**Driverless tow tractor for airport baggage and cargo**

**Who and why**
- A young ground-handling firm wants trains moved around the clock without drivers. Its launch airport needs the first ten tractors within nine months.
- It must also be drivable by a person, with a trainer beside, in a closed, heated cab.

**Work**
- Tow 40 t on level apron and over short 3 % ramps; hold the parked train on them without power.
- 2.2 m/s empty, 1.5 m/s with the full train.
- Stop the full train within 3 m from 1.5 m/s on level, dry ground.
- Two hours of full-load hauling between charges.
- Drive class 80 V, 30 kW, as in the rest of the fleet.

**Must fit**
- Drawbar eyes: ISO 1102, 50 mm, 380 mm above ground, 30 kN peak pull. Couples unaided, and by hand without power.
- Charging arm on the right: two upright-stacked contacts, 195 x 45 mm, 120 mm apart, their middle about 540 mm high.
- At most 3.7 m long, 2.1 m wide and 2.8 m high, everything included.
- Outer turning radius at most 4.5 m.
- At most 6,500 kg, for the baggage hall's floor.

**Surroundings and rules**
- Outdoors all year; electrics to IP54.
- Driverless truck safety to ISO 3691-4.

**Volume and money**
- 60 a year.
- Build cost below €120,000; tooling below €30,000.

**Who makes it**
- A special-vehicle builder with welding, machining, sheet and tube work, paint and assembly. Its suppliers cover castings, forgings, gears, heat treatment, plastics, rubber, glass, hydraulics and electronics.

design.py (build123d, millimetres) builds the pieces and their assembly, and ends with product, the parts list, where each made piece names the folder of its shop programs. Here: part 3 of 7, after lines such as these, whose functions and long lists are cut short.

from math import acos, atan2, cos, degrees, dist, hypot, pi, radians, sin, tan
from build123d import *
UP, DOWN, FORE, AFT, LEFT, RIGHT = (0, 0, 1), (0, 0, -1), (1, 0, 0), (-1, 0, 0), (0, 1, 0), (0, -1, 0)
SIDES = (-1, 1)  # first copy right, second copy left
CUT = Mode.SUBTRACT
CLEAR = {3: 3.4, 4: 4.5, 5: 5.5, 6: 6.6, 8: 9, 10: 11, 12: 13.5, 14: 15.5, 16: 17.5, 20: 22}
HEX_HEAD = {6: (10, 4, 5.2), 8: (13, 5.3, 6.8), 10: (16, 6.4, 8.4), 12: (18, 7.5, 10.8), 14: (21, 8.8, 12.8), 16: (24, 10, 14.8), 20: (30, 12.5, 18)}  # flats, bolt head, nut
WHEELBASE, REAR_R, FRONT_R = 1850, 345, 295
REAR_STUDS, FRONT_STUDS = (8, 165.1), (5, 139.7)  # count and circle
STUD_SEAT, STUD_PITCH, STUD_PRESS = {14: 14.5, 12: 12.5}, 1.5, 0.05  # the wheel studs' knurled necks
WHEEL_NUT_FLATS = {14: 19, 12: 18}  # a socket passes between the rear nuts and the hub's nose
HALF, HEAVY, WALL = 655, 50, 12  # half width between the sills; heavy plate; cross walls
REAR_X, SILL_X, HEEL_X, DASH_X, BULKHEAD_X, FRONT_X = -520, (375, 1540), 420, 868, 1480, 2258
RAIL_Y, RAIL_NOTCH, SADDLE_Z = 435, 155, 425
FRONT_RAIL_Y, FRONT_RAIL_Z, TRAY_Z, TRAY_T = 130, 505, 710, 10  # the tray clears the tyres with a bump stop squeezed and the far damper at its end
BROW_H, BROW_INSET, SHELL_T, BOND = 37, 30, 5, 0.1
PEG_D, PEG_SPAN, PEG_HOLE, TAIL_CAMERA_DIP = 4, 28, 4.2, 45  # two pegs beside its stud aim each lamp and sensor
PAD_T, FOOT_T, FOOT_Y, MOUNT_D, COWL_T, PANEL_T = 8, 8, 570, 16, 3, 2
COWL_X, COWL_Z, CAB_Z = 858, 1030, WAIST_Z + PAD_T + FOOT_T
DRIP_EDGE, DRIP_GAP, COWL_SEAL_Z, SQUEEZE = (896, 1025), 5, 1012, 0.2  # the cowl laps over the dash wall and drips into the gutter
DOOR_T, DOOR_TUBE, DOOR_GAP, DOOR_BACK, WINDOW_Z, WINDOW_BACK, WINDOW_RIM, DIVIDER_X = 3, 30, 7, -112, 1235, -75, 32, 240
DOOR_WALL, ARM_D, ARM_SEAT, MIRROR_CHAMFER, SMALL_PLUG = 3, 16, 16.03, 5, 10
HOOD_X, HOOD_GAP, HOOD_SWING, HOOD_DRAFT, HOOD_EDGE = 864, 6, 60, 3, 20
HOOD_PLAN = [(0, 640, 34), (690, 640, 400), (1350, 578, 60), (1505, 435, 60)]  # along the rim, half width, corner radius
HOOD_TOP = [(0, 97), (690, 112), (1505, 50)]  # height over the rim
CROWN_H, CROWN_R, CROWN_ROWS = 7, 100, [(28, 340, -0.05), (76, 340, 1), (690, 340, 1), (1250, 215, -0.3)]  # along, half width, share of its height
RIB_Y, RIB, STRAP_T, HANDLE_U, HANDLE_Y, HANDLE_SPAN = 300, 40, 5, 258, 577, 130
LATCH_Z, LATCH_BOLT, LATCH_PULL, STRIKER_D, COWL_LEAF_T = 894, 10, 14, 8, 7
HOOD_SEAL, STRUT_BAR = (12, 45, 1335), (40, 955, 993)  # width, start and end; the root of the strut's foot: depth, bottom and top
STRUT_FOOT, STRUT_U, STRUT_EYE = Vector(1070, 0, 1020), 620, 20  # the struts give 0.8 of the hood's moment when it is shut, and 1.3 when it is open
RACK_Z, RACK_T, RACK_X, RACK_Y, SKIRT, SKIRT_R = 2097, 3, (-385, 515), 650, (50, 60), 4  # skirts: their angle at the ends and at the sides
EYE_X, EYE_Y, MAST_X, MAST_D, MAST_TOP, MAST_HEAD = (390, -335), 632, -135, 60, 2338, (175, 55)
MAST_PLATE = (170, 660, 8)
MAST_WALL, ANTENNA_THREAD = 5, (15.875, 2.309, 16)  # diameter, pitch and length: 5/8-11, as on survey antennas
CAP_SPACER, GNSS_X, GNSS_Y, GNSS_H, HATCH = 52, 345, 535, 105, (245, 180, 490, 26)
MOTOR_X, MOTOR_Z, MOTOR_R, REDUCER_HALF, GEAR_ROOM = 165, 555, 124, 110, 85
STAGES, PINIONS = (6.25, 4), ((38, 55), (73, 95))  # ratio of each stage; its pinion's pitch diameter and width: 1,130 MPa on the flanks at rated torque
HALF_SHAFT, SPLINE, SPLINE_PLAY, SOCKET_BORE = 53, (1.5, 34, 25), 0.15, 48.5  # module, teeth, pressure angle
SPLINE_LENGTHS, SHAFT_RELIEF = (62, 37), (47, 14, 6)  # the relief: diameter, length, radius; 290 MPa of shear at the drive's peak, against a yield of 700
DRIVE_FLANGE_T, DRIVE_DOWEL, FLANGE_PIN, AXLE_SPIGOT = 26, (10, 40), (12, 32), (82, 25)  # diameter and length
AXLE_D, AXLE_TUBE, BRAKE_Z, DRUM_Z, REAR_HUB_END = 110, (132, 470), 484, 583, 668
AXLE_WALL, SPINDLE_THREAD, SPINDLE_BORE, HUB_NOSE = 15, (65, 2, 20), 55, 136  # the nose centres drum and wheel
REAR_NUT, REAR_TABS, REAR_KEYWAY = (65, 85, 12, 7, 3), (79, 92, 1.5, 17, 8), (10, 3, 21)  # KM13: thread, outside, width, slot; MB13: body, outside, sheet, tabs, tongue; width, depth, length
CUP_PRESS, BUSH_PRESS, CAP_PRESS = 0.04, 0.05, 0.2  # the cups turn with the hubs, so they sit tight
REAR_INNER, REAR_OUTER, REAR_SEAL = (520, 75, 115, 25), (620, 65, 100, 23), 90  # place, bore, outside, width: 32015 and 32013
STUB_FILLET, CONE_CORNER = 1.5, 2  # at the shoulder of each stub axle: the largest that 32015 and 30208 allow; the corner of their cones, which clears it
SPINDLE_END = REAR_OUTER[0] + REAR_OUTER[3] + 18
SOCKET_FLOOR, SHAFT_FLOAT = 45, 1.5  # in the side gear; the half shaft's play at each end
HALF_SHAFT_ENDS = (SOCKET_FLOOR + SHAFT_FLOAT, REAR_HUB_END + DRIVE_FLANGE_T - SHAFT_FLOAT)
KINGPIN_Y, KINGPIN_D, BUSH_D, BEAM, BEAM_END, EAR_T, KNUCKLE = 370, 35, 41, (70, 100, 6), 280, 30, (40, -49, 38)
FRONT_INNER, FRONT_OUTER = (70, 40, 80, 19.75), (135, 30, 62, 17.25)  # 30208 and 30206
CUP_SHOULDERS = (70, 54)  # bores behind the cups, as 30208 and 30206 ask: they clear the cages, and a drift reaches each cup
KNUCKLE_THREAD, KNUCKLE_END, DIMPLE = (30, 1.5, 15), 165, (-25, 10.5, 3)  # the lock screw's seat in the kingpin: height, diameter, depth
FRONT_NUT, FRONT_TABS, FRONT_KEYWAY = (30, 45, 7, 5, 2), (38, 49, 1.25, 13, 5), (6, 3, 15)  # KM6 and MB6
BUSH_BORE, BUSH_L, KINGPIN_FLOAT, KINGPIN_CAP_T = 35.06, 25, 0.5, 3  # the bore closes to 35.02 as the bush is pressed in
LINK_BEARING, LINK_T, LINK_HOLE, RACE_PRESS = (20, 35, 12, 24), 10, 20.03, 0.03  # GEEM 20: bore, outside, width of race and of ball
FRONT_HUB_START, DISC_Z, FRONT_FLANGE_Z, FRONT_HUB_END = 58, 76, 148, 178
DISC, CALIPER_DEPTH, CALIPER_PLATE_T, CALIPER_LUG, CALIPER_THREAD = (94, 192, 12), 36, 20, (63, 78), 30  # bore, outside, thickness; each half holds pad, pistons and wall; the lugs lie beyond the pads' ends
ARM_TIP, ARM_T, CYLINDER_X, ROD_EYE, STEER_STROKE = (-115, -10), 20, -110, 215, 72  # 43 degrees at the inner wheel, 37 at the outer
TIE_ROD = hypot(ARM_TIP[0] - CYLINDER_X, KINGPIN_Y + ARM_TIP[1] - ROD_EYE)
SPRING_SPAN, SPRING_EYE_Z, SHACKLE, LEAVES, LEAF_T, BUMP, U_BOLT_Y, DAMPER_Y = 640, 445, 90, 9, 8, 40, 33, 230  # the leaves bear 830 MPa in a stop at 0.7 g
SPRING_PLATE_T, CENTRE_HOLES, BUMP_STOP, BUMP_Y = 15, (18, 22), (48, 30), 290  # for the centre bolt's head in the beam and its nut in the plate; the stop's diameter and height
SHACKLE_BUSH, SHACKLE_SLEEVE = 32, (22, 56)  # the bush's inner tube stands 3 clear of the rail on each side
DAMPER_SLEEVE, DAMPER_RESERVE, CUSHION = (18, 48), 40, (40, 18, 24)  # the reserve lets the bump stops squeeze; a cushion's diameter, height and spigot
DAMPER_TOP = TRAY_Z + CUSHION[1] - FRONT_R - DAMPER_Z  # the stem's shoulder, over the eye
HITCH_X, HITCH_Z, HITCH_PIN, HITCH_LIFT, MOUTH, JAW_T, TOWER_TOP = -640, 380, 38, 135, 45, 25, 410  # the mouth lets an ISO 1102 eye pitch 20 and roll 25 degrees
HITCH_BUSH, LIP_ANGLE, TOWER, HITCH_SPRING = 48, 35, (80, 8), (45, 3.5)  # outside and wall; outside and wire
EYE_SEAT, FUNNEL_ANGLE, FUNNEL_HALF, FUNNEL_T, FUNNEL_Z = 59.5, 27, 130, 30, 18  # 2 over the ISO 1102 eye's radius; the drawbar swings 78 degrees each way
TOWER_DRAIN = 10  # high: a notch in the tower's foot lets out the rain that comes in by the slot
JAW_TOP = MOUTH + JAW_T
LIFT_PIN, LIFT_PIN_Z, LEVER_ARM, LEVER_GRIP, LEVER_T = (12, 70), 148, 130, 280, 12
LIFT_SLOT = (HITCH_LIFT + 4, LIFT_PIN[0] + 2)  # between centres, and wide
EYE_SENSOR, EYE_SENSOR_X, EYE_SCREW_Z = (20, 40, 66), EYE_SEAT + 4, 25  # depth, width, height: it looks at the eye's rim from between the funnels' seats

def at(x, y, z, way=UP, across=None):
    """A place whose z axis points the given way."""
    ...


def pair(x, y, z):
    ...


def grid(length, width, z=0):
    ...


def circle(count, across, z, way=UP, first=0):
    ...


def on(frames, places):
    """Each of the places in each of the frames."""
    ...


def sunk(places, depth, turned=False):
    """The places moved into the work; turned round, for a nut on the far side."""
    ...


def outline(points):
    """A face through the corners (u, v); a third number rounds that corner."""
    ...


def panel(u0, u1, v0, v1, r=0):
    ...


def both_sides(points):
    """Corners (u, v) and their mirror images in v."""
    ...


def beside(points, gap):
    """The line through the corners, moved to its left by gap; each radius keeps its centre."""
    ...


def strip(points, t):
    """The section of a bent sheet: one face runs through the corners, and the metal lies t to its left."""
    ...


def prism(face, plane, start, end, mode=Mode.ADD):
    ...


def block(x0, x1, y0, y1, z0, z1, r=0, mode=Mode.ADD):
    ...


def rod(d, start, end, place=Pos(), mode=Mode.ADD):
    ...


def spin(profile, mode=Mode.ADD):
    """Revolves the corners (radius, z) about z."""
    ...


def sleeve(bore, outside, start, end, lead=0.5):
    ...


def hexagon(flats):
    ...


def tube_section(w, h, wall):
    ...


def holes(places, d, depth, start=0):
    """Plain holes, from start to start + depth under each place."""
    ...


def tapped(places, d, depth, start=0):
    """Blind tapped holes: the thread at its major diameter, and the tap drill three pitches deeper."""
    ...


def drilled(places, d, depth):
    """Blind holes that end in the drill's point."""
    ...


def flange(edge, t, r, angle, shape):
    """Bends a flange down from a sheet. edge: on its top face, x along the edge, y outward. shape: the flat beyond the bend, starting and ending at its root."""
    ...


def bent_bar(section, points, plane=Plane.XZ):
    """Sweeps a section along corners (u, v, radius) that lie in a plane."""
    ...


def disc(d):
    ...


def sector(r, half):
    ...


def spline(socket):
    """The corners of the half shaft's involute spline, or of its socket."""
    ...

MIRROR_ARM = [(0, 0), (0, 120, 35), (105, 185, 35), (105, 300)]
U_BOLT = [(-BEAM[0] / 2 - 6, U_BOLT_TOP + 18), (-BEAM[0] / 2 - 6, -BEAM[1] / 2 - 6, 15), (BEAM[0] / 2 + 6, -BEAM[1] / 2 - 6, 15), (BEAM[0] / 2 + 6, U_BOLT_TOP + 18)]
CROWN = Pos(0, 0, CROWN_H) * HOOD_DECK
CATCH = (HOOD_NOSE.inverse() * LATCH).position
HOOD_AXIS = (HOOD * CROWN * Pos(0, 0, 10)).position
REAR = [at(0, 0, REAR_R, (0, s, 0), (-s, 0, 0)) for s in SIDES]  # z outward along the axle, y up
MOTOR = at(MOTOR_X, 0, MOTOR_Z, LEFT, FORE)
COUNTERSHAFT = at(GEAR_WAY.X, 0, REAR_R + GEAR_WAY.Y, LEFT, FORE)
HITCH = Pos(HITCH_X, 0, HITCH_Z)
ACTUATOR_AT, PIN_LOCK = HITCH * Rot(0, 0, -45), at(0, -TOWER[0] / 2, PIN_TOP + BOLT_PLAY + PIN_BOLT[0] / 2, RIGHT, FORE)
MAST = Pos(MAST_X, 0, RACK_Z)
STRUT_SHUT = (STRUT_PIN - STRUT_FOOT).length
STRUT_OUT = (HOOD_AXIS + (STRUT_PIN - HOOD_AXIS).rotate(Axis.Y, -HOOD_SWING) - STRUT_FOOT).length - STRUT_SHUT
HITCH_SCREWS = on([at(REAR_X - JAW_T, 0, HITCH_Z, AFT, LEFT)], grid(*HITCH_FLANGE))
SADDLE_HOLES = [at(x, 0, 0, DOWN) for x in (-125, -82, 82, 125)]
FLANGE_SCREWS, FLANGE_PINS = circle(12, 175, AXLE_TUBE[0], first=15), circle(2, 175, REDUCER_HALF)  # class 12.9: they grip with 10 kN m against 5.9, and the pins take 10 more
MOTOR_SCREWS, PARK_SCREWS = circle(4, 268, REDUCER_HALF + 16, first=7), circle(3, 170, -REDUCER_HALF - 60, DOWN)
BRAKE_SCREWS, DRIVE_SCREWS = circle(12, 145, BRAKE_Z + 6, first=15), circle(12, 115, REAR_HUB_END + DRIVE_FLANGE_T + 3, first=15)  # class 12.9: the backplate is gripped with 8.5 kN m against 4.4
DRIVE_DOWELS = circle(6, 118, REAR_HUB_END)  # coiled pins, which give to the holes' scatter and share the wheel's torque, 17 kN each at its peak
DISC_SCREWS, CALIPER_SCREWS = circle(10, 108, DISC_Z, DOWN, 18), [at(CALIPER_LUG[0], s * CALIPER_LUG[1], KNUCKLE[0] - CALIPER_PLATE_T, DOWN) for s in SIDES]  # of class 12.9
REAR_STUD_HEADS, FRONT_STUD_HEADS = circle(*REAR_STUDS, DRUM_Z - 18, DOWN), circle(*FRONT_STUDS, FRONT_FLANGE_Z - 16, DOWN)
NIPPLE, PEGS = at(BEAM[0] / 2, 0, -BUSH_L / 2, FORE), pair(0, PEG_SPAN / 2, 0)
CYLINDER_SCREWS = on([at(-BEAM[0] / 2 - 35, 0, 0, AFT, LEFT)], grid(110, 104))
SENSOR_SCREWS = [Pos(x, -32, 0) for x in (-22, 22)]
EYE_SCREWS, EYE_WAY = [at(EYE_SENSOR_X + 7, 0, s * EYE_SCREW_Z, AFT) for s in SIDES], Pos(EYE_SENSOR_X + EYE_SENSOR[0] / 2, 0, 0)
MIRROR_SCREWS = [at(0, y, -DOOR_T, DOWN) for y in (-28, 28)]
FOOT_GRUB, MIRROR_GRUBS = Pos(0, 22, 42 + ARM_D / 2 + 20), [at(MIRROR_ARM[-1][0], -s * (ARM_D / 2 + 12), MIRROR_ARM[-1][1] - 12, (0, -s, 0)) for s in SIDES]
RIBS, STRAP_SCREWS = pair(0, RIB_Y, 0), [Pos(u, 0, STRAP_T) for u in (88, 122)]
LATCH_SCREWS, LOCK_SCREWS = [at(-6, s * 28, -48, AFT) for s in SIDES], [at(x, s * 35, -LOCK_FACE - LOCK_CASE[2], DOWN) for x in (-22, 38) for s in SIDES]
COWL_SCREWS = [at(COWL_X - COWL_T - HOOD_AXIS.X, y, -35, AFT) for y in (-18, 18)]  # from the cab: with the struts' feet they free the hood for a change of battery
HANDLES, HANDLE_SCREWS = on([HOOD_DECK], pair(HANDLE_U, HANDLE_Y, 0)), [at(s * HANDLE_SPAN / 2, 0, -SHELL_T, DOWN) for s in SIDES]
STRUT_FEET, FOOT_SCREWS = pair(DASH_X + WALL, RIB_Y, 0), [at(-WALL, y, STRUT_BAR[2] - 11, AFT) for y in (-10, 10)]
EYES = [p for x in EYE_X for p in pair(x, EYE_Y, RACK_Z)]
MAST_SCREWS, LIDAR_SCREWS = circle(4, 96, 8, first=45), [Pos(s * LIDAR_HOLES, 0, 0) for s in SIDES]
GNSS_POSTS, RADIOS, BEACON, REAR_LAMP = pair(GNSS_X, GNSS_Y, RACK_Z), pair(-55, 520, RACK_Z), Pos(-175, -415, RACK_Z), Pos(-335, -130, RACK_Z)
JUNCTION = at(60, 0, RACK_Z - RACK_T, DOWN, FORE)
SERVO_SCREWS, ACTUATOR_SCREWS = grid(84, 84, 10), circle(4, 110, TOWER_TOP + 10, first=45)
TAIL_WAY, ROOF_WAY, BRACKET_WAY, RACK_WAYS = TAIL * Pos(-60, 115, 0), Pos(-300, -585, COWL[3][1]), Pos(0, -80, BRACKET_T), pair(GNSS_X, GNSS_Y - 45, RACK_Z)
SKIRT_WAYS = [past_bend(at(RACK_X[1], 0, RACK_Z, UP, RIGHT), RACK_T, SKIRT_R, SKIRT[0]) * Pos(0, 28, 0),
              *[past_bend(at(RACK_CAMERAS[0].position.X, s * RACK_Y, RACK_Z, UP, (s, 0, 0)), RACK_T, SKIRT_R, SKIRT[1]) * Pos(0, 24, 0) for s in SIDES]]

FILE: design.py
def make_mirror_foot():
    with BuildPart() as p:
        block(-36, 36, -43, 43, 0, 72, 8)
        chamfer(p.faces().sort_by(Axis.Z)[-1].edges(), MIRROR_CHAMFER)
        r = ARM_SEAT / 2
        revolve(Plane.XY.offset(42) * outline([(0, 43), (r, 43), (r, 0), (r - 0.25, 0), (0, -0.58 * r)]), Axis((0, 0, 42), LEFT), mode=CUT)  # reamed for the arm
        holes([FOOT_GRUB], 8, 30, -2)
        tapped(MIRROR_SCREWS, 8, 16, DOOR_T)
    return p.part


def make_mirror_arm():
    with BuildPart() as p:
        bent_bar(disc(ARM_D), MIRROR_ARM)
    return p.part


def make_mirror(side):  # x outward from the arm's foot
    x, z = MIRROR_ARM[-1]
    with BuildPart() as p:
        prism(panel(5, 215, 215, 517, 28), Plane.XZ, 14, 50)
        fillet(p.faces().sort_by(Axis.Y)[-1].edges(), 14)
        prism(panel(x - 32, x + 32, z - 30, z + 150, 16), Plane.XZ, -20, 15)
        fillet(p.faces().sort_by(Axis.Y)[-1].edges(), 8)
        holes([at(x, 0, z - 30, DOWN)], ARM_D + 0.1, 30)
        holes(MIRROR_GRUBS[:1], 6, 20)
        if side > 0:
            mirror(about=Plane.XZ, mode=Mode.REPLACE)
    return p.part


# ---- Hood: drawn on the plane of its rim
def hood_height(u):
    (u0, w0), (u1, w1) = HOOD_TOP[:2] if u <= HOOD_TOP[1][0] else HOOD_TOP[1:]
    return w0 + (w1 - w0) * (u - u0) / (u1 - u0)


def hood_body(wall=0.0, below=0.0):
    """The hood's outside, or with wall the room in it, carried on below its rim."""
    plan = both_sides(HOOD_PLAN)[::-1]
    with BuildPart() as p:
        loft([Pos(0, 0, w) * outline(beside([plan[-1], *plan, plan[0]], wall + w * tan(radians(HOOD_DRAFT)))[1:-1]) for w in (-below, 130)], ruled=True)
        top = [(u, hood_height(u) - wall) for u in (-20, HOOD_TOP[1][0], HOOD_TOP[2][0] + 20)]
        prism(outline(top + [(top[2][0], 150), (top[0][0], 150)]), Plane.XZ, -700, 700, CUT)
        rim = [e for e in p.edges() if all(abs(v.Z + wall - hood_height(v.X)) < 0.01 for v in e.vertices()) and dist(*((v.X, v.Y) for v in e.vertices())) < 1200 or e.center().X < 20 < e.center().Z and e.length > 1000]
        fillet(rim, HOOD_EDGE - wall)
        rows = []
        for u, half, share in CROWN_ROWS:  # the raised middle
            w, half = hood_height(u) + share * CROWN_H - wall, half - wall / 8
            rows.append(Plane.YZ.offset(u) * outline([(-half - 60, w - 15), (half + 60, w - 15), (half, w, CROWN_R - wall), (-half, w, CROWN_R - wall)]))
        run = rows[2].center() - rows[1].center()
        extrude(rows[1], run.length, dir=run.normalized())
        loft(rows[:2], ruled=True)
        loft(rows[2:], ruled=True)
    return p.part


def make_hood():
    outside, room = hood_body(), hood_body(SHELL_T, 5)
    with BuildPart() as p:
        add(outside)
        add(room, mode=CUT)
        holes(on([CROWN], on(RIBS, STRAP_SCREWS)), CLEAR[8], SHELL_T + 10)
        holes(on(HANDLES, HANDLE_SCREWS), CLEAR[6], SHELL_T + 2, -1)
    return p.part


def make_hood_rib():  # along the crown
    with BuildPart() as p:
        block(77, 660, -RIB / 2, RIB / 2, -RIB / 2, RIB / 2)
        tapped(STRAP_SCREWS, 8, 18, STRAP_T - RIB / 2)
        holes([at(STRUT_U, RIB / 2, 0, LEFT)], 8, RIB)
    return p.part


def make_hood_hinge(moving):  # the strap is drawn on the crown, the fixed leaf about the pin
    with BuildPart() as p:
        if moving:
            block(14, 135, -24, 24, 1, STRAP_T, 6)
            block(80, 135, -24, 24, 0, 1, 6)
            block(0, 20, -14.5, 14.5, 3, 7)
            rod(16, -14.5, 14.5, at(0, 0, 10, LEFT))
            holes([at(0, 20, 10, LEFT)], 8.1, 40)
            holes(STRAP_SCREWS, CLEAR[8], STRAP_T)
        else:
            x = COWL_X - HOOD_AXIS.X
            block(x, x + 4, -30, 30, -48, 8)
            block(x, x + COWL_LEAF_T, -30, 30, -48, -22)
            for s in SIDES:
                block(x, 0, *sorted((s * 15, s * 30)), -6, 6)
                rod(16, s * 15, s * 30, at(0, 0, 0, LEFT))
            rod(8, -20, 20, at(0, 0, 0, LEFT))
            holes(COWL_SCREWS, 6, COWL_LEAF_T, COWL_T)
    return p.part


def make_handle():
    with BuildPart() as p:
        bent_bar(disc(12), [(-HANDLE_SPAN / 2, 0), (-HANDLE_SPAN / 2, 34, 16), (HANDLE_SPAN / 2, 34, 16), (HANDLE_SPAN / 2, 0)])
        holes(HANDLE_SCREWS, 6, 14, SHELL_T)
    return p.part


def make_hood_latch(moving):  # the bolt is pulled to the right
    across, r = at(0, 0, 0, LEFT), LATCH_BOLT / 2
    with BuildPart() as p:
        if moving:
            rod(LATCH_BOLT, -30, 6, across)
            rod(14, -30, -26, across)
            split(bisect_by=Plane((0, 6, 2 - r), z_dir=(0, -1, -1)))  # the striker pushes it back
        else:
            prism(outline([(-48, -24), (30, -24), (30, 12), (14, 12), (7, 6), (7, -19), (-7, -19), (-7, 6), (-14, 12), (-48, 12)]), Plane.YZ, -12, 12)
            block(-6, 0, -42, 42, -66, -24)
            rod(LATCH_BOLT + 0.1, -30, -6, across, CUT)
            rod(14.1, -30 - LATCH_PULL, -26, across, CUT)
            rod(5.2, -48, -30, across, CUT)
            for place in LATCH_SCREWS:  # slots, to set its height
                y, z = place.position.Y, place.position.Z
                prism(panel(y - 4.5, y + 4.5, z - 8, z + 8, 4.4), Plane.YZ, -6, 0, CUT)
    return p.part


def make_striker():
    low = CATCH.Z - (LATCH_BOLT + STRIKER_D) / 2 - 0.5
    with BuildPart() as p:
        block(-50, 50, -60, 60, -3, 0, 10)
        bent_bar(disc(STRIKER_D), [(-24, -2), (-24, low, 10), (24, low, 10), (24, -2)])
    return p.part


def make_hood_release(moving):
    with BuildPart() as p:
        if moving:
            spin([(0, 3), (4.95, 3), (4.95, 7), (2.5, 7), (2.5, 26), (8, 26), (16, 36), (16, 44, 4), (0, 44)])
        else:
            spin([(2.6, -17), (5, -17), (5, 0), (11, 0), (11, 24), (2.55, 24), (2.55, 7 + LATCH_PULL), (5, 7 + LATCH_PULL), (5, 3), (2.6, 3)])
    return p.part


def make_hood_seal():  # on the side body's ledge, under the hood's rim; drawn free, into the hood
    (width, start, end), (u1, y1, _), (u2, y2, _) = HOOD_SEAL, *HOOD_PLAN[1:3]
    inner, high = (SHELL_T + width) / 2, HOOD_GAP / (1 - SQUEEZE)
    with BuildPart() as p:
        prism(strip([(start, y1 - inner), (u1, y1 - inner), (end, y1 - inner + (y2 - y1) * (end - u1) / (u2 - u1))], width), Plane.XY, -high / 2, high / 2)
    return p.part


def make_strut_foot():  # reaches out under the gutter, and comes off with the hood
    (depth, bottom, top), x, z = STRUT_BAR, STRUT_FOOT.X - DASH_X - WALL, STRUT_FOOT.Z
    with BuildPart() as p:
        prism(outline([(0, bottom), (depth, bottom, 40), (x + 15, z - 13, 12), (x + 15, z + 19, 12), (depth, top, 40), (0, top)]), Plane.XZ, -RIB / 2, RIB / 2)
        tapped(FOOT_SCREWS, 8, 16, WALL)
        holes([at(x, RIB / 2, z, LEFT)], 8, RIB)
    return p.part


def make_gas_strut(tube):  # along z from the lower eye; the rod points down, so that its oil cushions the end of the stroke
    floor, half = STRUT_SHUT - 30, STRUT_EYE / 2
    gland = floor - 14 - STRUT_OUT
    with BuildPart() as p:
        eye = at(0, 0, STRUT_SHUT if tube else 0, FORE)
        rod(20, 0.2 - half, half - 0.2, eye)
        if tube:
            spin([(0, STRUT_SHUT - 7), (5, STRUT_SHUT - 7), (5, floor + 10), (9, floor + 8), (9, gland - 20), (4.05, gland - 20), (4.05, gland), (7.5, gland), (7.5, floor), (0, floor)])
        else:
            rod(8, 7, floor - 2)
            rod(14.9, floor - 14, floor - 2)
        holes(sunk([eye], -half), 10.1, STRUT_EYE)
    return p.part


# ---- Roof rack
def make_rack():  # the top face is z = 0
    (x0, x1), y, t, r = RACK_X, RACK_Y, RACK_T, SKIRT_R
    with BuildPart() as p:
        block(x0, x1, -y, y, -t, 0)
        for x, s in ((x1, 1), (x0, -1)):
            flange(at(x, 0, 0, UP, (0, -s, 0)), t, r, SKIRT[0], [(-y + 8, 0), (-y + 135, 72), (y - 135, 72), (y - 8, 0)])
        for s in SIDES:
            shape = [(x0 + 8, 0), (x0 + 8, 45), (x0 + 50, 105), (x0 + 150, 105), (x0 + 175, 58), (x1 - 130, 58), (x1 - 8, 0)]
            flange(at(0, s * y, 0, UP, (s, 0, 0)), t, r, SKIRT[1], [(s * u, v) for u, v in shape][::s])
        top = Pos(0, 0, -RACK_Z)
        holes(on([top], EYES), CLEAR[12], t)
        holes(on([top], GNSS_POSTS), CLEAR[8], t)
        holes(on([top], RADIOS + [BEACON, REAR_LAMP, JUNCTION * at(0, 0, -t, DOWN)]), CLEAR[10], t)
        holes(on([top * MAST], MAST_SCREWS), CLEAR[6], t, 8)
        holes([top * MAST], 40, t)
        holes(on([top], RACK_WAYS), 10, t)
        holes(on([top], SKIRT_WAYS), 24, t)  # for the cameras' leads
    return p.part


def make_mast_plate():  # doubles the rack under the mast
    length, width, t = MAST_PLATE
    with BuildPart() as p:
        block(-length / 2, length / 2, -width / 2, width / 2, -RACK_T - t, -RACK_T, 20)
        holes([Pos()], 40, t, RACK_T)
        holes(MAST_SCREWS, 6, t, 8 + RACK_T)
    return p.part


def make_hatch():  # a welded box that stiffens the rack's front half
    length, width, high = HATCH[1:]
    with BuildPart() as p:
        block(-length / 2, length / 2, -width / 2, width / 2, high - 2, high)
        for turn, out, half in ((0, width, length), (90, length, width), (180, width, length), (270, length, width)):
            flange(Rot(0, 0, turn) * Pos(0, out / 2, high), 2, 3, 90, [(3 - half / 2, 0), (3 - half / 2, high - 5), (half / 2 - 3, high - 5), (half / 2 - 3, 0)])
    return p.part


def camera_arm(length):
    with BuildPart() as p:
        block(-length, 28, -62, 62, 0, 4, 10)
        holes([Pos(0, 0, 4)], CLEAR[10], 4)
        holes(sunk(PEGS, -4), PEG_HOLE, 4)
    return p.part


def make_front_camera_arm():
    return camera_arm(200)


def make_side_camera_arm():
    return camera_arm(105)


def make_mast_foot():
    with BuildPart() as p:
        rod(120, 0, 8)
        holes([Pos(0, 0, 8)], 40, 8)
        holes(MAST_SCREWS, CLEAR[6], 8)
    return p.part


def make_mast_tube():
    with BuildPart() as p:
        rod(MAST_D, 8, MAST_TOP - RACK_Z)
        rod(MAST_D - 2 * MAST_WALL, 8, MAST_TOP - RACK_Z, mode=CUT)
    return p.part


def make_mast_head():  # the lidar's seat is z = 0
    r, h = MAST_HEAD[0] / 2, MAST_HEAD[1]
    with BuildPart() as p:
        spin([(12, -h), (r - 10, -h), (r, 10 - h), (r, -6), (r - 6, 0), (12, 0)])
        holes(LIDAR_SCREWS, CLEAR[6], h)
    return p.part


def make_cap_spacer():
    with BuildPart() as p:
        spin([(4, 0), (45, 0), (46, 1), (46, CAP_SPACER - 1), (45, CAP_SPACER), (4, CAP_SPACER)])
    return p.part


def make_mast_cap():
    with BuildPart() as p:
        spin([(CLEAR[6] / 2, 0), (55, 0), (143, 9), (144, 10), (144, 16), (142, 18), (CLEAR[6] / 2, 18)])
    return p.part


def make_antenna_post():
    r = ANTENNA_THREAD[0] / 2
    with BuildPart() as p:
        spin([(0, 0), (34, 0), (35, 1), (35, 10), (12.5, 16), (12.5, GNSS_H), (r, GNSS_H), (r, GNSS_H + 18.5), (6.4, GNSS_H + 20), (0, GNSS_H + 20)])
        tapped([at(0, 0, 0, DOWN)], 8, 16)
    return p.part


# ---- Drive axle: round pieces lie along z, which is the way out from the middle plane
def make_reducer_housing():
    centre, h = Vector(MOTOR_X, MOTOR_Z - REAR_R), REDUCER_HALF
    side = Vector(-centre.Y, centre.X).normalized() * 150
    with BuildPart() as p:
        rod(322, -h, h, REAR[1])
        rod(300, -h, h, MOTOR)
        rod(268, 6 - h, h - 6, COUNTERSHAFT)
        prism(outline([(v.X, v.Y + REAR_R) for v in (side, centre + side * 0.98, centre - side * 0.98, -side)]), Plane.XZ, 12 - h, h - 12)
        for d, axis in ((298, REAR[1]), (244, COUNTERSHAFT), (80, MOTOR)):
            rod(d, -GEAR_ROOM, GEAR_ROOM, axis, CUT)
        rod(50.1, -98, 98, COUNTERSHAFT, CUT)
        rod(72.1, -h, h, REAR[1], CUT)
        holes(on(REAR, [Pos(0, 0, h)]), 120, 8)
        rod(60.1, -h, h, MOTOR, CUT)
        holes([MOTOR * Pos(0, 0, h)], 180, 6)
        tapped(on(REAR, FLANGE_SCREWS), 12, 24, AXLE_TUBE[0] - h)
        drilled(on(REAR, FLANGE_PINS), FLANGE_PIN[0], FLANGE_PIN[1] / 2 + 3)
        tapped(on([MOTOR], MOTOR_SCREWS), 12, 24, 16)
        tapped(on([MOTOR], PARK_SCREWS), 8, 20, 60)
        rod(22, 148, 175, Pos(MOTOR_X, 0, MOTOR_Z))  # breather
    return p.part

def make_reducer_input():
    with BuildPart() as p:
        spin([(0, -REDUCER_HALF), (30, -REDUCER_HALF), (30, 0.1 - GEAR_ROOM), (36, 0.1 - GEAR_ROOM), (36, -81), (PINIONS[0][0] / 2 - 0.1, -81), (PINIONS[0][0] / 2 - 0.1, 32), (36, 32), (36, GEAR_ROOM - 0.1), (30, GEAR_ROOM - 0.1), (30, REDUCER_HALF - 8), (0, REDUCER_HALF - 8)])
        prism(hexagon(32), Plane.XY, -REDUCER_HALF - 26, -REDUCER_HALF)
        rod(38, 40, REDUCER_HALF, mode=CUT)
        block(0, 22.3, -5, 5, 40, REDUCER_HALF, mode=CUT)
    return p.part


def make_countershaft():  # the reducer's gears are drawn as their pitch circles
    with BuildPart() as p:
        rod(50, -97.9, 97.9)
        rod(PINIONS[0][0] * STAGES[0] - 0.2, 5 - GEAR_ROOM, 5 - GEAR_ROOM + PINIONS[0][1])
        rod(PINIONS[1][0] - 0.2, GEAR_ROOM - 5 - PINIONS[1][1], GEAR_ROOM - 5)
    return p.part


def make_differential():
    end = GEAR_ROOM - 0.1
    with BuildPart() as p:
        half = [(63, end), (36.05, end), (36.05, 70.1), (55.1, 70.1), (55.1, 29.9), (0, 29.9)]
        spin([(r, -z) for r, z in half[::-1]] + half)
        rod(PINIONS[1][0] * STAGES[1] - 0.2, GEAR_ROOM - 5 - PINIONS[1][1], GEAR_ROOM - 5)
        rod(110.2, 29.9, 70.1, mode=CUT)
        rod(72.1, 30, end, mode=CUT)
    return p.part


def make_reducer_output():  # the differential's side gear
    with BuildPart() as p:
        spin([(0, 30), (42, 30), (55, 43), (55, 70), (36, 70), (36, REDUCER_HALF - 10), (0, REDUCER_HALF - 10)])
        prism(outline(spline(True)), Plane.XY, SOCKET_FLOOR, REDUCER_HALF, CUT)
    return p.part


def make_motor_stator():
    h = REDUCER_HALF
    with BuildPart() as p:
        spin([(19.05, h - 5), (90, h - 5), (90, h), (150, h), (150, h + 16), (MOTOR_R, h + 16), (MOTOR_R, 372), (60, 380), (55, 398), (0, 398), (0, 385), (19.05, 385), (19.05, 350), (80.8, 350), (80.8, h + 30), (19.05, h + 30)])
        with Locations(*[Rot(0, 0, 22 + 90 * a + 15 * b) * Pos(MOTOR_R + 8, 0, 250) for a in range(4) for b in range(5)]):
            Box(20, 5, 230)  # cooling fins
        with Locations(Rot(0, 0, 52) * Pos(MOTOR_R + 16, 0, 250)):
            Box(50, 100, 130)  # terminal box
        holes(MOTOR_SCREWS, CLEAR[12], 16)
    return p.part


def make_motor_rotor():
    with BuildPart() as p:
        rod(38, 45, 383)
        rod(160, REDUCER_HALF + 30.2, 349.8)
        block(0, 22, -5, 5, 48, 98)  # key
    return p.part


def make_parking_brake(disc_only):
    h = -REDUCER_HALF
    with BuildPart() as p:
        if disc_only:
            rod(148, h - 20, h - 8)
            prism(hexagon(32.1), Plane.XY, h - 20, h - 8, CUT)
        else:
            spin([(31, h), (98, h), (98, h - 60), (25, h - 60), (25, h - 20.2), (75, h - 20.2), (75, h - 7.8), (31, h - 7.8)])
            holes(PARK_SCREWS, CLEAR[8], 60)
    return p.part


def make_axle_flange():
    h, top, r, end = REDUCER_HALF, AXLE_TUBE[0], AXLE_SPIGOT[0] / 2 - 0.03, AXLE_TUBE[0] + AXLE_SPIGOT[1]
    with BuildPart() as p:
        spin([(36, h - 4), (38, h - 6), (59, h - 6), (59.97, h - 5), (59.97, h), (104, h), (105, h + 1), (105, top - 1), (104, top), (r, top), (r, end - 1), (r - 1, end), (38, end), (36, end - 2)])
        holes(FLANGE_SCREWS, CLEAR[12], top - h)
        holes(FLANGE_PINS, FLANGE_PIN[0], top - h, h - top)
    return p.part


def make_axle_tube():  # faced and bored for the spigots of flange and spindle, and bevelled for their welds
    r, depth = AXLE_SPIGOT[0] / 2, AXLE_SPIGOT[1] + 2
    end = [(AXLE_D / 2 - AXLE_WALL, depth + 1), (r, depth), (r, 0.5), (r + 0.5, 0), (r + 4, 0), (AXLE_D / 2, 8)]
    with BuildPart() as p:
        spin([(x, AXLE_TUBE[0] + z) for x, z in end] + [(x, AXLE_TUBE[1] - z) for x, z in end[::-1]])
    return p.part


def keyway(r, end, size):
    """For a tab washer's tongue: milled in from a stub axle's end, on the side where bending is least."""
    width, depth, length = size
    prism(panel(-length - width / 2, width, -width / 2, width / 2, width / 2), Plane(at(r - depth, 0, end, FORE, UP)), 0, 2 * depth, CUT)


def make_spindle(blank=False):
    (z0, d0, _, _), (z1, d1, _, _), start, end = REAR_INNER, REAR_OUTER, AXLE_TUBE[1], SPINDLE_END
    r, nose, bore, seal = AXLE_SPIGOT[0] / 2 - 0.03, start - AXLE_SPIGOT[1], SPINDLE_BORE / 2, REAR_SEAL / 2
    with BuildPart() as p:
        spin([(bore + 1, nose), (r - 1, nose), (r, nose + 1), (r, start), (84, start), (85, start + 1), (85, BRAKE_Z), (seal, BRAKE_Z), (seal, z0 - 2), (seal - 1, z0), (d0 / 2, z0, STUB_FILLET), (d0 / 2, z0 + 30), (d1 / 2, z1 - 10),
              (d1 / 2, end - 1.5), (d1 / 2 - 1.5, end), (bore, end), (bore, z0 + 34), (bore + 1, z0 + 30)])
        holes(BRAKE_SCREWS, 12, BRAKE_Z - start, 6)
        if not blank:
            keyway(d1 / 2, end, REAR_KEYWAY)
    return p.part


def make_saddle(stock=0):  # milled on top for the rail, and below for the bolts' heads
    with BuildPart() as p:
        prism(panel(5 - RAIL_NOTCH, RAIL_NOTCH - 5, -stock, SADDLE_Z - REAR_R + stock), Plane.XZ, -HEAVY / 2, HEAVY / 2)
        rod(AXLE_D, -HEAVY, HEAVY, at(0, 0, 0, LEFT), CUT)
        holes(SADDLE_HOLES, CLEAR[16], SADDLE_Z - REAR_R + 2 * stock, -stock)
    return p.part


def make_drum_brake():  # backplate, shoes and wheel cylinder
    with BuildPart() as p:
        spin([(REAR_SEAL / 2 + 0.1, BRAKE_Z), (165, BRAKE_Z), (165, BRAKE_Z + 6), (REAR_SEAL / 2 + 0.1, BRAKE_Z + 6)])
        for turn in (0, 180):
            prism(sector(149.5, 68) - disc(250), Plane(Rot(0, 0, turn)), BRAKE_Z + 6, BRAKE_Z + 72)
        block(-44, 44, 104, 136, BRAKE_Z + 6, BRAKE_Z + 45, 6)
        holes(BRAKE_SCREWS, CLEAR[12], 6)
    return p.part


def make_brake_drum():
    with BuildPart() as p:
        spin([(150, BRAKE_Z + 9), (164, BRAKE_Z + 9), (164, BRAKE_Z + 25), (160, BRAKE_Z + 30), (160, DRUM_Z), (150, DRUM_Z + 12), (HUB_NOSE / 2 + 0.1, DRUM_Z + 12), (HUB_NOSE / 2 + 0.1, DRUM_Z), (140, DRUM_Z), (150, DRUM_Z - 10)])
        holes(circle(*REAR_STUDS, DRUM_Z + 12), CLEAR[14], 12)
    return p.part


def make_rear_hub():
    (z0, _, d0, w0), (z1, _, d1, _), start, end = REAR_INNER, REAR_OUTER, BRAKE_Z + 22, REAR_HUB_END
    d0, d1, nose = d0 - CUP_PRESS, d1 - CUP_PRESS, HUB_NOSE / 2
    with BuildPart() as p:
        spin([(d0 / 2 + 1, start), (68, start), (69, start + 1), (69, DRUM_Z - 18), (99, DRUM_Z - 18), (100, DRUM_Z - 17), (100, DRUM_Z - 1), (99, DRUM_Z), (nose, DRUM_Z), (nose, end - 1), (nose - 1, end),
              (d1 / 2 + 1, end), (d1 / 2, end - 1), (d1 / 2, z1), (46, z1), (46, z1 - 20), (54, z0 + w0 + 10), (54, z0 + w0), (d0 / 2, z0 + w0), (d0 / 2, start + 1)])
        holes(REAR_STUD_HEADS, STUD_SEAT[14], 18)
        tapped(DRIVE_SCREWS, 8, 19, DRIVE_FLANGE_T + 3)
        drilled(DRIVE_DOWELS, DRIVE_DOWEL[0], DRIVE_DOWEL[1] / 2 + 3)
    return p.part


def make_drive_flange():
    z, r, top = REAR_HUB_END, HUB_NOSE / 2, REAR_HUB_END + DRIVE_FLANGE_T
    with BuildPart() as p:
        spin([(0, z - 5), (49, z - 5), (49.93, z - 4), (49.93, z), (r - 1, z), (r, z + 1), (r, top - 1), (r - 1, top), (0, top)])
        prism(outline(spline(True)), Plane.XY, z - 5, top, CUT)
        holes(DRIVE_SCREWS, CLEAR[8], DRIVE_FLANGE_T, 3)
        holes(DRIVE_DOWELS, DRIVE_DOWEL[0], DRIVE_FLANGE_T, -DRIVE_FLANGE_T)
    return p.part


def make_axle_cap():
    with BuildPart() as p:
        rod(HUB_NOSE, REAR_HUB_END + DRIVE_FLANGE_T, REAR_HUB_END + DRIVE_FLANGE_T + 3)
        holes(DRIVE_SCREWS, CLEAR[8], 3)
    return p.part


def make_half_shaft():  # each spline runs out into a rounded relief, which lies under its roots
    (start, end), (across, length, round_r), r = HALF_SHAFT_ENDS, SHAFT_RELIEF, HALF_SHAFT / 2
    inner, outer = start + SPLINE_LENGTHS[0], end - SPLINE_LENGTHS[1]
    with BuildPart() as p:
        prism(outline(spline(False)), Plane.XY, start, inner)
        rod(HALF_SHAFT, inner, outer)
        prism(outline(spline(False)), Plane.XY, outer, end)
        for z in (inner, outer - length):
            spin([(across / 2, z - round_r, round_r), (r + round_r, z - round_r), (r + round_r, z + length + round_r), (across / 2, z + length + round_r, round_r)], CUT)
    return p.part


def make_wheel_stud(d, neck, length):  # the flat on its head clears the hub
    with BuildPart() as p:
        spin([(0, -length), (d / 2 - 1, -length), (d / 2, 1 - length), (d / 2, -neck), ((STUD_SEAT[d] + STUD_PRESS) / 2, 1 - neck), ((STUD_SEAT[d] + STUD_PRESS) / 2, 0), (d / 2 + 5, 0), (d / 2 + 5, 5), (0, 5)])
        block(-2 * d, -d / 2 - 1.5, -d, d, 0, 5, mode=CUT)
    return p.part


def make_wheel_nut(d):
    with BuildPart() as p:
        spin([(0, 0), (d, 0), (d, 3), (0.7 * d, 5), (0, 5)])
        prism(hexagon(WHEEL_NUT_FLATS[d]), Plane.XY, 3, d + 3)
        rod(d, 0, d + 3, mode=CUT)
    return p.part


def make_bearing_ring(size, cup, outer_end=False):
    """Cone (with its rollers) or cup of a tapered roller bearing; the cone's back faces away from the hub's middle."""
    z, bore, outside, width = size
    wide, narrow = bore / 2 + 0.38 * (outside - bore), bore / 2 + 0.22 * (outside - bore)
    back, front = (z + width, z) if outer_end else (z, z + width)
    with BuildPart() as p:
        edge, gap = (outside / 2, 0.03) if cup else (bore / 2, 0)
        spin([(edge, back, 1 if cup or outer_end else CONE_CORNER), (wide + gap, back), (narrow + gap, front), (edge, front, 1)])
    return p.part


def ring(bore, outside, start, end):
    with BuildPart() as p:
        sleeve(bore, outside, start, end)
    return p.part


def make_locknut(size, tabs, bearing):  # ISO 2982; its back is bevelled for the washer's tabs
    (d, outside, width, slot, depth), start, bevel = size, bearing[0] + bearing[3] + tabs[2], (size[1] - tabs[0]) / 2 * tan(radians(30))
    with BuildPart() as p:
        spin([(d / 2, start), (tabs[0] / 2, start), (outside / 2, start + bevel), (outside / 2, start + width - 0.5), (outside / 2 - 0.5, start + width), (d / 2, start + width)])
        with Locations(*circle(4, outside, start + width / 2)):
            Box(2 * depth, slot, width, mode=CUT)
    return p.part


def make_tab_washer(size, tabs, bearing):  # its tongue lies in the keyway, and one tab is bent into a slot of the nut once the bearings are set
    (d, nut_outside, width, slot, depth), (body, outside, t, count, tongue), z = size, tabs, bearing[0] + bearing[3]
    rise, floor = (outside - body) / 2 * tan(radians(25)), nut_outside / 2 - depth + 0.1
    with BuildPart() as p:
        spin([(d / 2 + 0.05, z), (body / 2, z), (body / 2, z + t), (d / 2 + 0.05, z + t)])
        block(d / 2 - 2.5, d / 2 + 1, -tongue / 2, tongue / 2, z, z + t)
        straight = [(body / 2 - 1, z), (body / 2, z), (outside / 2, z + rise), (outside / 2, z + rise + t), (body / 2, z + t), (body / 2 - 1, z + t)]
        bent = [(body / 2 - 1, z), (floor + t, z, t), (floor + t, z + t + width / 2), (floor, z + t + width / 2), (floor, z + t), (body / 2 - 1, z + t)]
        for k in range(count):
            prism(outline(straight if k else bent), Plane(Rot(0, 0, 360 * k / count) * Plane.XZ.location), 0.1 - slot / 2, slot / 2 - 0.1)
    return p.part


def make_rim(walls, radii, seat, hole, studs, d):
    (z0, z1), (bore, bead, lip) = walls, radii
    with BuildPart() as p:
        spin([(bore, z0 + 20), (bore + 12, z0 + 5, 4), (lip, z0 + 5), (lip, z0 + 14), (bead, z0 + 24), (bead, z1 - 24), (lip, z1 - 14), (lip, z1 - 4), (lip - 12, z1 - 2, 5), (bore + 4, z1 - 14, 6),
              (bore, z1 - 32), (bore, seat[1]), (hole / 2, seat[1]), (hole / 2, seat[0]), (bore, seat[0])])
        holes(circle(*studs, seat[1]), CLEAR[d], seat[1] - seat[0])
    return p.part


def make_tyre(walls, radii, r, lugs):
    (z0, z1), (_, bead, lip) = walls, radii
    with BuildPart() as p:
        spin([(bead, z0 + 24), (lip, z0 + 14), (lip, z0 + 7), (lip + 30, z0, 40), (r, z0 + 4, 32), (r, z1 - 4, 32), (lip + 30, z1, 40), (lip, z1 - 7), (lip, z1 - 14), (bead, z1 - 24)])
        for z in (z0, z1):  # a ring round each side wall
            spin([(r - 58, z - 4), (r - 52, z - 4), (r - 52, z + 4), (r - 58, z + 4)], CUT)
        with Locations(*circle(lugs, 2 * r, z0 + 45, first=180 / lugs), *circle(lugs, 2 * r, z1 - 45, first=180 / lugs)):
            Box(22, 16, 70, mode=CUT)
    return p.part


# ---- Front axle
def make_beam():  # the ends are mitred to let the steering arms pass
    with BuildPart() as p:
        prism(tube_section(*BEAM), Plane.XZ, -KINGPIN_Y, KINGPIN_Y)
        for s in SIDES:
            split(bisect_by=Plane((0, s * BEAM_END, 0), z_dir=(1, -s, 0)))
        holes(pair(0, FRONT_RAIL_Y, BEAM[1] / 2), CENTRE_HOLES[0], BEAM[2])
    return p.part


def make_ear():  # about the kingpin, y outward
    with BuildPart() as p:
        prism(outline([(-BEAM[0] / 2, -175), (BEAM[0] / 2, -175), (BEAM[0] / 2, BEAM[0] / 2, 30), (-BEAM[0] / 2, BEAM[0] / 2, 30)]), Plane.XY, -EAR_T, 0)
        holes([Pos()], BUSH_D, EAR_T)
        holes([at(BEAM[0] / 2, DAMPER_Y - KINGPIN_Y, -EAR_T / 2, FORE)], 12.5, BEAM[0])
        holes([NIPPLE], 6, BEAM[0] / 2)
        tapped(SENSOR_SCREWS, 5, 12)
    return p.part


def make_kingpin_bush():
    with BuildPart() as p:
        sleeve(BUSH_BORE, BUSH_D + BUSH_PRESS, -BUSH_L, 0)
        holes([NIPPLE], 4, BEAM[0] / 2)
    return p.part


def make_nipple():
    with BuildPart() as p:
        rod(6, -5.5, 0)
        prism(hexagon(7), Plane.XY, 0, 3)
        spin([(0, 3), (2.4, 3), (2.4, 6), (3.25, 7.5), (1.8, 10.5), (0, 10.5)])
    return p.part


def make_kingpin_cap():  # keeps grease and kingpin in
    with BuildPart() as p:
        prism(outline([(-30, -42, 6), (30, -42, 6), (30, 28, 26), (-30, 28, 26)]), Plane.XY, 0, KINGPIN_CAP_T)
        holes(sunk(SENSOR_SCREWS, -KINGPIN_CAP_T), CLEAR[5], KINGPIN_CAP_T)
    return p.part


def make_cylinder_pad():
    with BuildPart() as p:
        prism(panel(-78, 78, -68, 68, 8), Plane.YZ, -BEAM[0] / 2 - 20, -BEAM[0] / 2)
        holes(CYLINDER_SCREWS, 12, 20, 15)
    return p.part


def make_knuckle(blank=False):  # the stub axle lies along z, the kingpin along y
    (half, bottom, top), (z0, d0, _, _), (z1, d1, _, _) = KNUCKLE, FRONT_INNER, FRONT_OUTER
    with BuildPart() as p:
        block(-half, half, bottom, top, -half, half)
        spin([(0, half), (27.5, half), (27.5, z0 - 2), (26.5, z0), (d0 / 2, z0, STUB_FILLET), (d0 / 2, z0 + 25), (d1 / 2, z1 - 10), (d1 / 2, KNUCKLE_END - 1.2), (d1 / 2 - 1.2, KNUCKLE_END), (0, KNUCKLE_END)])
        holes([at(0, top, 0, LEFT)], KINGPIN_D, top - bottom)
        holes([at(half, DIMPLE[0], 0, FORE)], 10, half)
        if not blank:
            keyway(d1 / 2, KNUCKLE_END, FRONT_KEYWAY)
    return p.part


def make_steering_arm():  # about the kingpin, y outward
    (x, y), half = ARM_TIP, KNUCKLE[0]
    with BuildPart() as p:
        prism(outline([(-half, 28), (x - 27, y + 27, 24), (x - 27, y - 27, 24), (-half, -28)]), Plane.XY, -ARM_T / 2, ARM_T / 2)
        holes([Pos(x, y, ARM_T / 2)], LINK_BEARING[1] - RACE_PRESS, ARM_T)
    return p.part


def make_caliper_plate():
    half, (x, y) = KNUCKLE[0], CALIPER_LUG
    with BuildPart() as p:
        prism(outline(both_sides([(half, 36), (x - 18, 55, 20), (x - 18, y + 18, 17), (x + 18, y + 18, 17), (x + 42, 30, 40)])), Plane.XY, half - CALIPER_PLATE_T, half)
        holes(CALIPER_SCREWS, CLEAR[16], CALIPER_PLATE_T)
    return p.part


def make_kingpin():
    r, h = KINGPIN_D / 2 - 0.025, BEAM[1] / 2 + EAR_T - KINGPIN_FLOAT
    with BuildPart() as p:
        spin([(0, -h), (r - 1, -h), (r, 1 - h), (r, h - 1), (r - 1, h), (0, h)])
        z, d, depth = DIMPLE
        revolve(Plane.XY.offset(z) * outline([(-r, 0), (-r, d / 2), (depth - r, d / 2), (depth - r + 0.3 * d, 0)]), Axis((0, 0, z), FORE), mode=CUT)
    return p.part


def make_front_hub():
    (z0, _, d0, w0), (z1, _, d1, _), start, end, seat = FRONT_INNER, FRONT_OUTER, FRONT_HUB_START, FRONT_HUB_END, FRONT_FLANGE_Z
    d0, d1, r, shoulder = d0 - CUP_PRESS, d1 - CUP_PRESS, DISC[0] / 2 - 0.05, DISC_Z + DISC[2]
    inner, outer = (d / 2 for d in CUP_SHOULDERS)
    with BuildPart() as p:
        spin([(d0 / 2 + 1, start), (r - 0.5, start), (r, start + 0.5), (r, shoulder), (62, shoulder), (62, seat - 16), (85, seat - 16), (86, seat - 15), (86, seat - 1), (85, seat), (45, seat), (45, end - 3), (42, end),
              (d1 / 2 + 1, end), (d1 / 2, end - 1), (d1 / 2, z1), (outer, z1), (outer, z1 - 12), (inner, z0 + w0 + 8), (inner, z0 + w0), (d0 / 2, z0 + w0), (d0 / 2, start + 1)])
        holes(FRONT_STUD_HEADS, STUD_SEAT[12], 16)
        tapped(DISC_SCREWS, 8, 16, DISC[2])
    return p.part


def make_brake_disc():
    with BuildPart() as p:
        sleeve(*DISC[:2], DISC_Z, DISC_Z + DISC[2])
        holes(DISC_SCREWS, CLEAR[8], DISC[2])
    return p.part


def make_caliper():  # the pads span 40 degrees each way, with two 34 mm pistons behind each
    with BuildPart() as p:
        prism(sector(114, 60) - disc(134), Plane.XY, DISC_Z - CALIPER_DEPTH, DISC_Z - 6)
        prism(sector(114, 48) - disc(134), Plane.XY, DISC_Z - 6, DISC_Z + DISC[2] + CALIPER_DEPTH)
        rod(DISC[1] + 4, DISC_Z - 0.3, DISC_Z + DISC[2] + 0.3, mode=CUT)
        holes(CALIPER_SCREWS, 16, CALIPER_THREAD, CALIPER_PLATE_T)
    return p.part


def make_hub_cap():
    r, z = (FRONT_OUTER[2] - CUP_PRESS + CAP_PRESS) / 2, FRONT_HUB_END
    with BuildPart() as p:
        spin([(r - 1.5, z - 8), (r, z - 8), (r, z), (r + 3, z), (r + 3, z + 26, 12), (0, z + 26), (0, z + 24.5), (r - 1.5, z + 24.5, 9)])
    return p.part


def make_steering_cylinder(moving):  # along y
    across = at(0, 0, 0, LEFT)
    with BuildPart() as p:
        if moving:
            rod(35, 25 - ROD_EYE, ROD_EYE - 25, across)
            rod(62.9, -15, 15, across)
            for s in SIDES:  # screwed-on eyes
                rod(52, -ARM_T / 2, ARM_T / 2, Pos(0, s * ROD_EYE, 0))
                block(-14, 14, *sorted((s * (ROD_EYE - 25), s * ROD_EYE)), -ARM_T / 2, ARM_T / 2)
            holes(pair(0, ROD_EYE, ARM_T / 2), LINK_BEARING[1] - RACE_PRESS, ARM_T)
        else:
            rod(76, -116, 116, across)
            for s in SIDES:
                block(-BEAM[0] / 2 - 35 - CYLINDER_X, -BEAM[0] / 2 - 20 - CYLINDER_X, s * 55 - 16, s * 55 + 16, -66, 66)
                block(0, -BEAM[0] / 2 - 30 - CYLINDER_X, s * 55 - 16, s * 55 + 16, -34, 34)
                rod(20, 30, 50, Pos(0, s * 95, 0))
            rod(63, -STEER_STROKE - 15, STEER_STROKE + 15, across, CUT)
            rod(35.1, -120, 120, across, CUT)
            holes(on([Pos(-CYLINDER_X, 0, 0)], CYLINDER_SCREWS), CLEAR[12], 15)
    return p.part


def make_tie_rod():  # one over and one under the eyes, so that the pins are in double shear
    with BuildPart() as p:
        block(-21, TIE_ROD + 21, -21, 21, -LINK_T / 2, LINK_T / 2, 20)
        holes([Pos(x, 0, LINK_T / 2) for x in (0, TIE_ROD)], LINK_HOLE, LINK_T)
    return p.part


def make_link_bearing(ball):
    bore, outside, race, width = LINK_BEARING
    with BuildPart() as p:
        if ball:
            Sphere(14.5)
            rod(bore + 5, -width / 2, width / 2)
            rod(bore + 0.02, -width, width, mode=CUT)
        else:
            spin([(0, -race / 2), (outside / 2, -race / 2, 0.6), (outside / 2, race / 2, 0.6), (0, race / 2)])
            Sphere(14.53, mode=CUT)
    return p.part


def make_leaf_pack():  # about the axle's middle
    eye, top, rise, flat = SPRING_EYE_Z - FRONT_R, BEAM[1] / 2 + LEAVES * LEAF_T, 0.06, 110
    steps = [(SPRING_SPAN / 2 - 23 * k, drop * LEAF_T) for k in range(LEAVES) for drop in (k, k + 1)]
    half = [(flat, top, 300)] + [(x, top + rise * (x - flat) - drop) for x, drop in steps] + [(flat, BEAM[1] / 2, 140)]
    with BuildPart() as p:
        prism(outline(half + [(-q[0], *q[1:]) for q in reversed(half)]), Plane.XZ, -24, 24)
        rod(CENTRE_HOLES[0] - 0.2, BEAM[1] / 2 - 12, BEAM[1] / 2)  # the centre bolt: its head locates the beam
        prism(hexagon(HEX_HEAD[12][0]), Plane.XY, top, top + HEX_HEAD[12][2])
        rod(12, top, top + SPRING_PLATE_T - 1)
        for s, width in zip(SIDES, (SHACKLE_SLEEVE[1], HEAVY)):  # eyes with rubber bushes, whose inner tubes the bolts clamp
            rod(48, -24, 24, at(s * SPRING_SPAN / 2, 0, eye, LEFT))
            rod(26, -width / 2, width / 2, at(s * SPRING_SPAN / 2, 0, eye, LEFT))
            holes([at(s * SPRING_SPAN / 2, width / 2, eye, LEFT)], 16.1, width)
    return p.part


def make_spring_plate():
    with BuildPart() as p:
        block(-60, 60, -52, 52, -SPRING_PLATE_T, 0, 8)
        holes(grid(2 * U_BOLT[2][0], 2 * U_BOLT_Y), CLEAR[12], SPRING_PLATE_T)
        holes([Pos()], CENTRE_HOLES[1], SPRING_PLATE_T)
    return p.part


def make_spring_seat():  # under the beam, between two U-bolts
    with BuildPart() as p:
        block(-25, 25, 6.2 - U_BOLT_Y, U_BOLT_Y - 6.2, -BEAM[1] / 2 - 10, -BEAM[1] / 2, 3)
    return p.part


def make_u_bolt():
    with BuildPart() as p:
        bent_bar(disc(12), U_BOLT)
    return p.part


def make_bump_stop():
    d, high = BUMP_STOP
    with BuildPart() as p:
        spin([(0, -16), (5, -16), (5, 0), (d / 2, 0), (d / 2, 10), (d / 2 - 4, high, 6), (0, high)])
    return p.part


def make_shackle():
    with BuildPart() as p:
        prism(panel(-24, 24, -24, SHACKLE + 24, 22), Plane.XZ, -5, 5)
        holes([at(0, 5, z, LEFT) for z in (0, SHACKLE)], 16.5, 10)
    return p.part


def make_damper(rod_only):  # about its lower eye, whose bolt lies along x
    floor, across = 24, at(0, 0, 0, FORE)
    piston, collar = floor + BUMP + DAMPER_RESERVE, DAMPER_TOP - TRAY_T - 2 * CUSHION[1]
    with BuildPart() as p:
        if rod_only:
            spin([(0, piston), (17.95, piston), (17.95, piston + 16), (8, piston + 16), (8, collar - 4), (21, collar - 4), (21, collar), (8, collar), (8, DAMPER_TOP), (6, DAMPER_TOP), (6, DAMPER_TOP + 22), (0, DAMPER_TOP + 22)])
        else:
            top = piston + 16 + BUMP
            spin([(0, 17), (12, 17), (22, floor - 2), (22, top + 24), (8.05, top + 24), (8.05, top), (18, top), (18, floor), (0, floor)])
            rod(40, -16, 16, across)
            rod(32, -16, 16, across, CUT)
    return p.part


def make_cushion():  # one on each face of the tray; drawn as the stem's nut squeezes it
    d, high, spigot = CUSHION
    with BuildPart() as p:
        spin([(8, 0.5 - TRAY_T / 2), (spigot / 2, 0.5 - TRAY_T / 2), (spigot / 2, 0), (d / 2, 0, 4), (d / 2, high, 4), (8, high)])
    return p.part


def make_angle_sensor():
    with BuildPart() as p:
        block(-29, 29, -40, -10, 0, 5, 6)
        rod(50, 0, 22)
        rod(42, 0, 5, mode=CUT)
        holes(sunk(SENSOR_SCREWS, -5), CLEAR[5], 5)
    return p.part


# ---- Hitch, about the middle of its pin
def make_hitch_plate():
    with BuildPart() as p:
        prism(panel(-115, 115, -85, 85, 15), Plane.YZ, REAR_X - HITCH_X - JAW_T, REAR_X - HITCH_X)
        holes(on([HITCH.inverse()], HITCH_SCREWS), CLEAR[20], JAW_T)
    return p.part


def make_hitch_jaw():
    with BuildPart() as p:
        block(-55, REAR_X - HITCH_X - JAW_T, -58, 58, -JAW_T / 2, JAW_T / 2)
        holes([Pos(0, 0, JAW_T / 2)], HITCH_BUSH, JAW_T)
        holes([EYE_WAY * Pos(0, 0, JAW_T / 2)], 14, JAW_T)  # the sensor's plug passes it
    return p.part


def make_hitch_lip():  # along x, its root mitred
    with BuildPart() as p:
        block(-20, 90, -58, 58, -6, 6)
        split(bisect_by=Plane((0, 0, 0), z_dir=(cos(radians(LIP_ANGLE)), 0, -sin(radians(LIP_ANGLE)))))
    return p.part


def make_hitch_funnel():  # two of them lead the eye to its seat, and take the thrust of the train
    lean, back = radians(FUNNEL_ANGLE), REAR_X - HITCH_X - JAW_T
    apex = EYE_SEAT / cos(lean)
    tip = apex - FUNNEL_HALF * tan(lean)
    with BuildPart() as p:
        prism(outline([(apex, 0, EYE_SEAT)] + both_sides([(tip, FUNNEL_HALF, 6), (tip + 24, FUNNEL_HALF + 12, 6), (back, 55)])), Plane.XY, -FUNNEL_T / 2, FUNNEL_T / 2)
        depth, width, _ = EYE_SENSOR
        block(0, EYE_SENSOR_X + depth, -width / 2 - 2, width / 2 + 2, -FUNNEL_T, FUNNEL_T, 2, CUT)
        holes([at(back, 0, EYE_SCREW_Z - FUNNEL_Z, FORE)], 5, back - EYE_SENSOR_X - depth)
    return p.part


def make_eye_sensor():
    depth, width, high = EYE_SENSOR
    with BuildPart() as p:
        prism(panel(-width / 2, width / 2, -high / 2, high / 2, 4), Plane.YZ, EYE_SENSOR_X, EYE_SENSOR_X + depth)
        holes(EYE_SCREWS, CLEAR[5], depth)
        holes(EYE_SCREWS, 10, depth, -depth)
    return p.part


def make_spring_tower():
    size, wall = TOWER
    with BuildPart() as p:
        prism(tube_section(size, size, wall), Plane.XY, JAW_TOP, TOWER_TOP - 12)
        with BuildSketch(at(-size / 2, 0, LIFT_PIN_Z + HITCH_LIFT / 2, AFT, UP)):  # for the lifting pin
            SlotCenterToCenter(*LIFT_SLOT)
        with BuildSketch(at(-size / 2, 0, JAW_TOP, AFT, UP)):  # the drain
            SlotOverall(2 * TOWER_DRAIN, LIFT_SLOT[1])
        extrude(amount=-wall, mode=CUT)
        holes([PIN_LOCK], 24, wall)
    return p.part


def make_tower_flange():
    with BuildPart() as p:
        rod(130, TOWER_TOP - 12, TOWER_TOP)
        holes([Pos(0, 0, TOWER_TOP)], TOWER[0] - 2 * TOWER[1], 12)
        holes(ACTUATOR_SCREWS, 8, 12, 10)
    return p.part
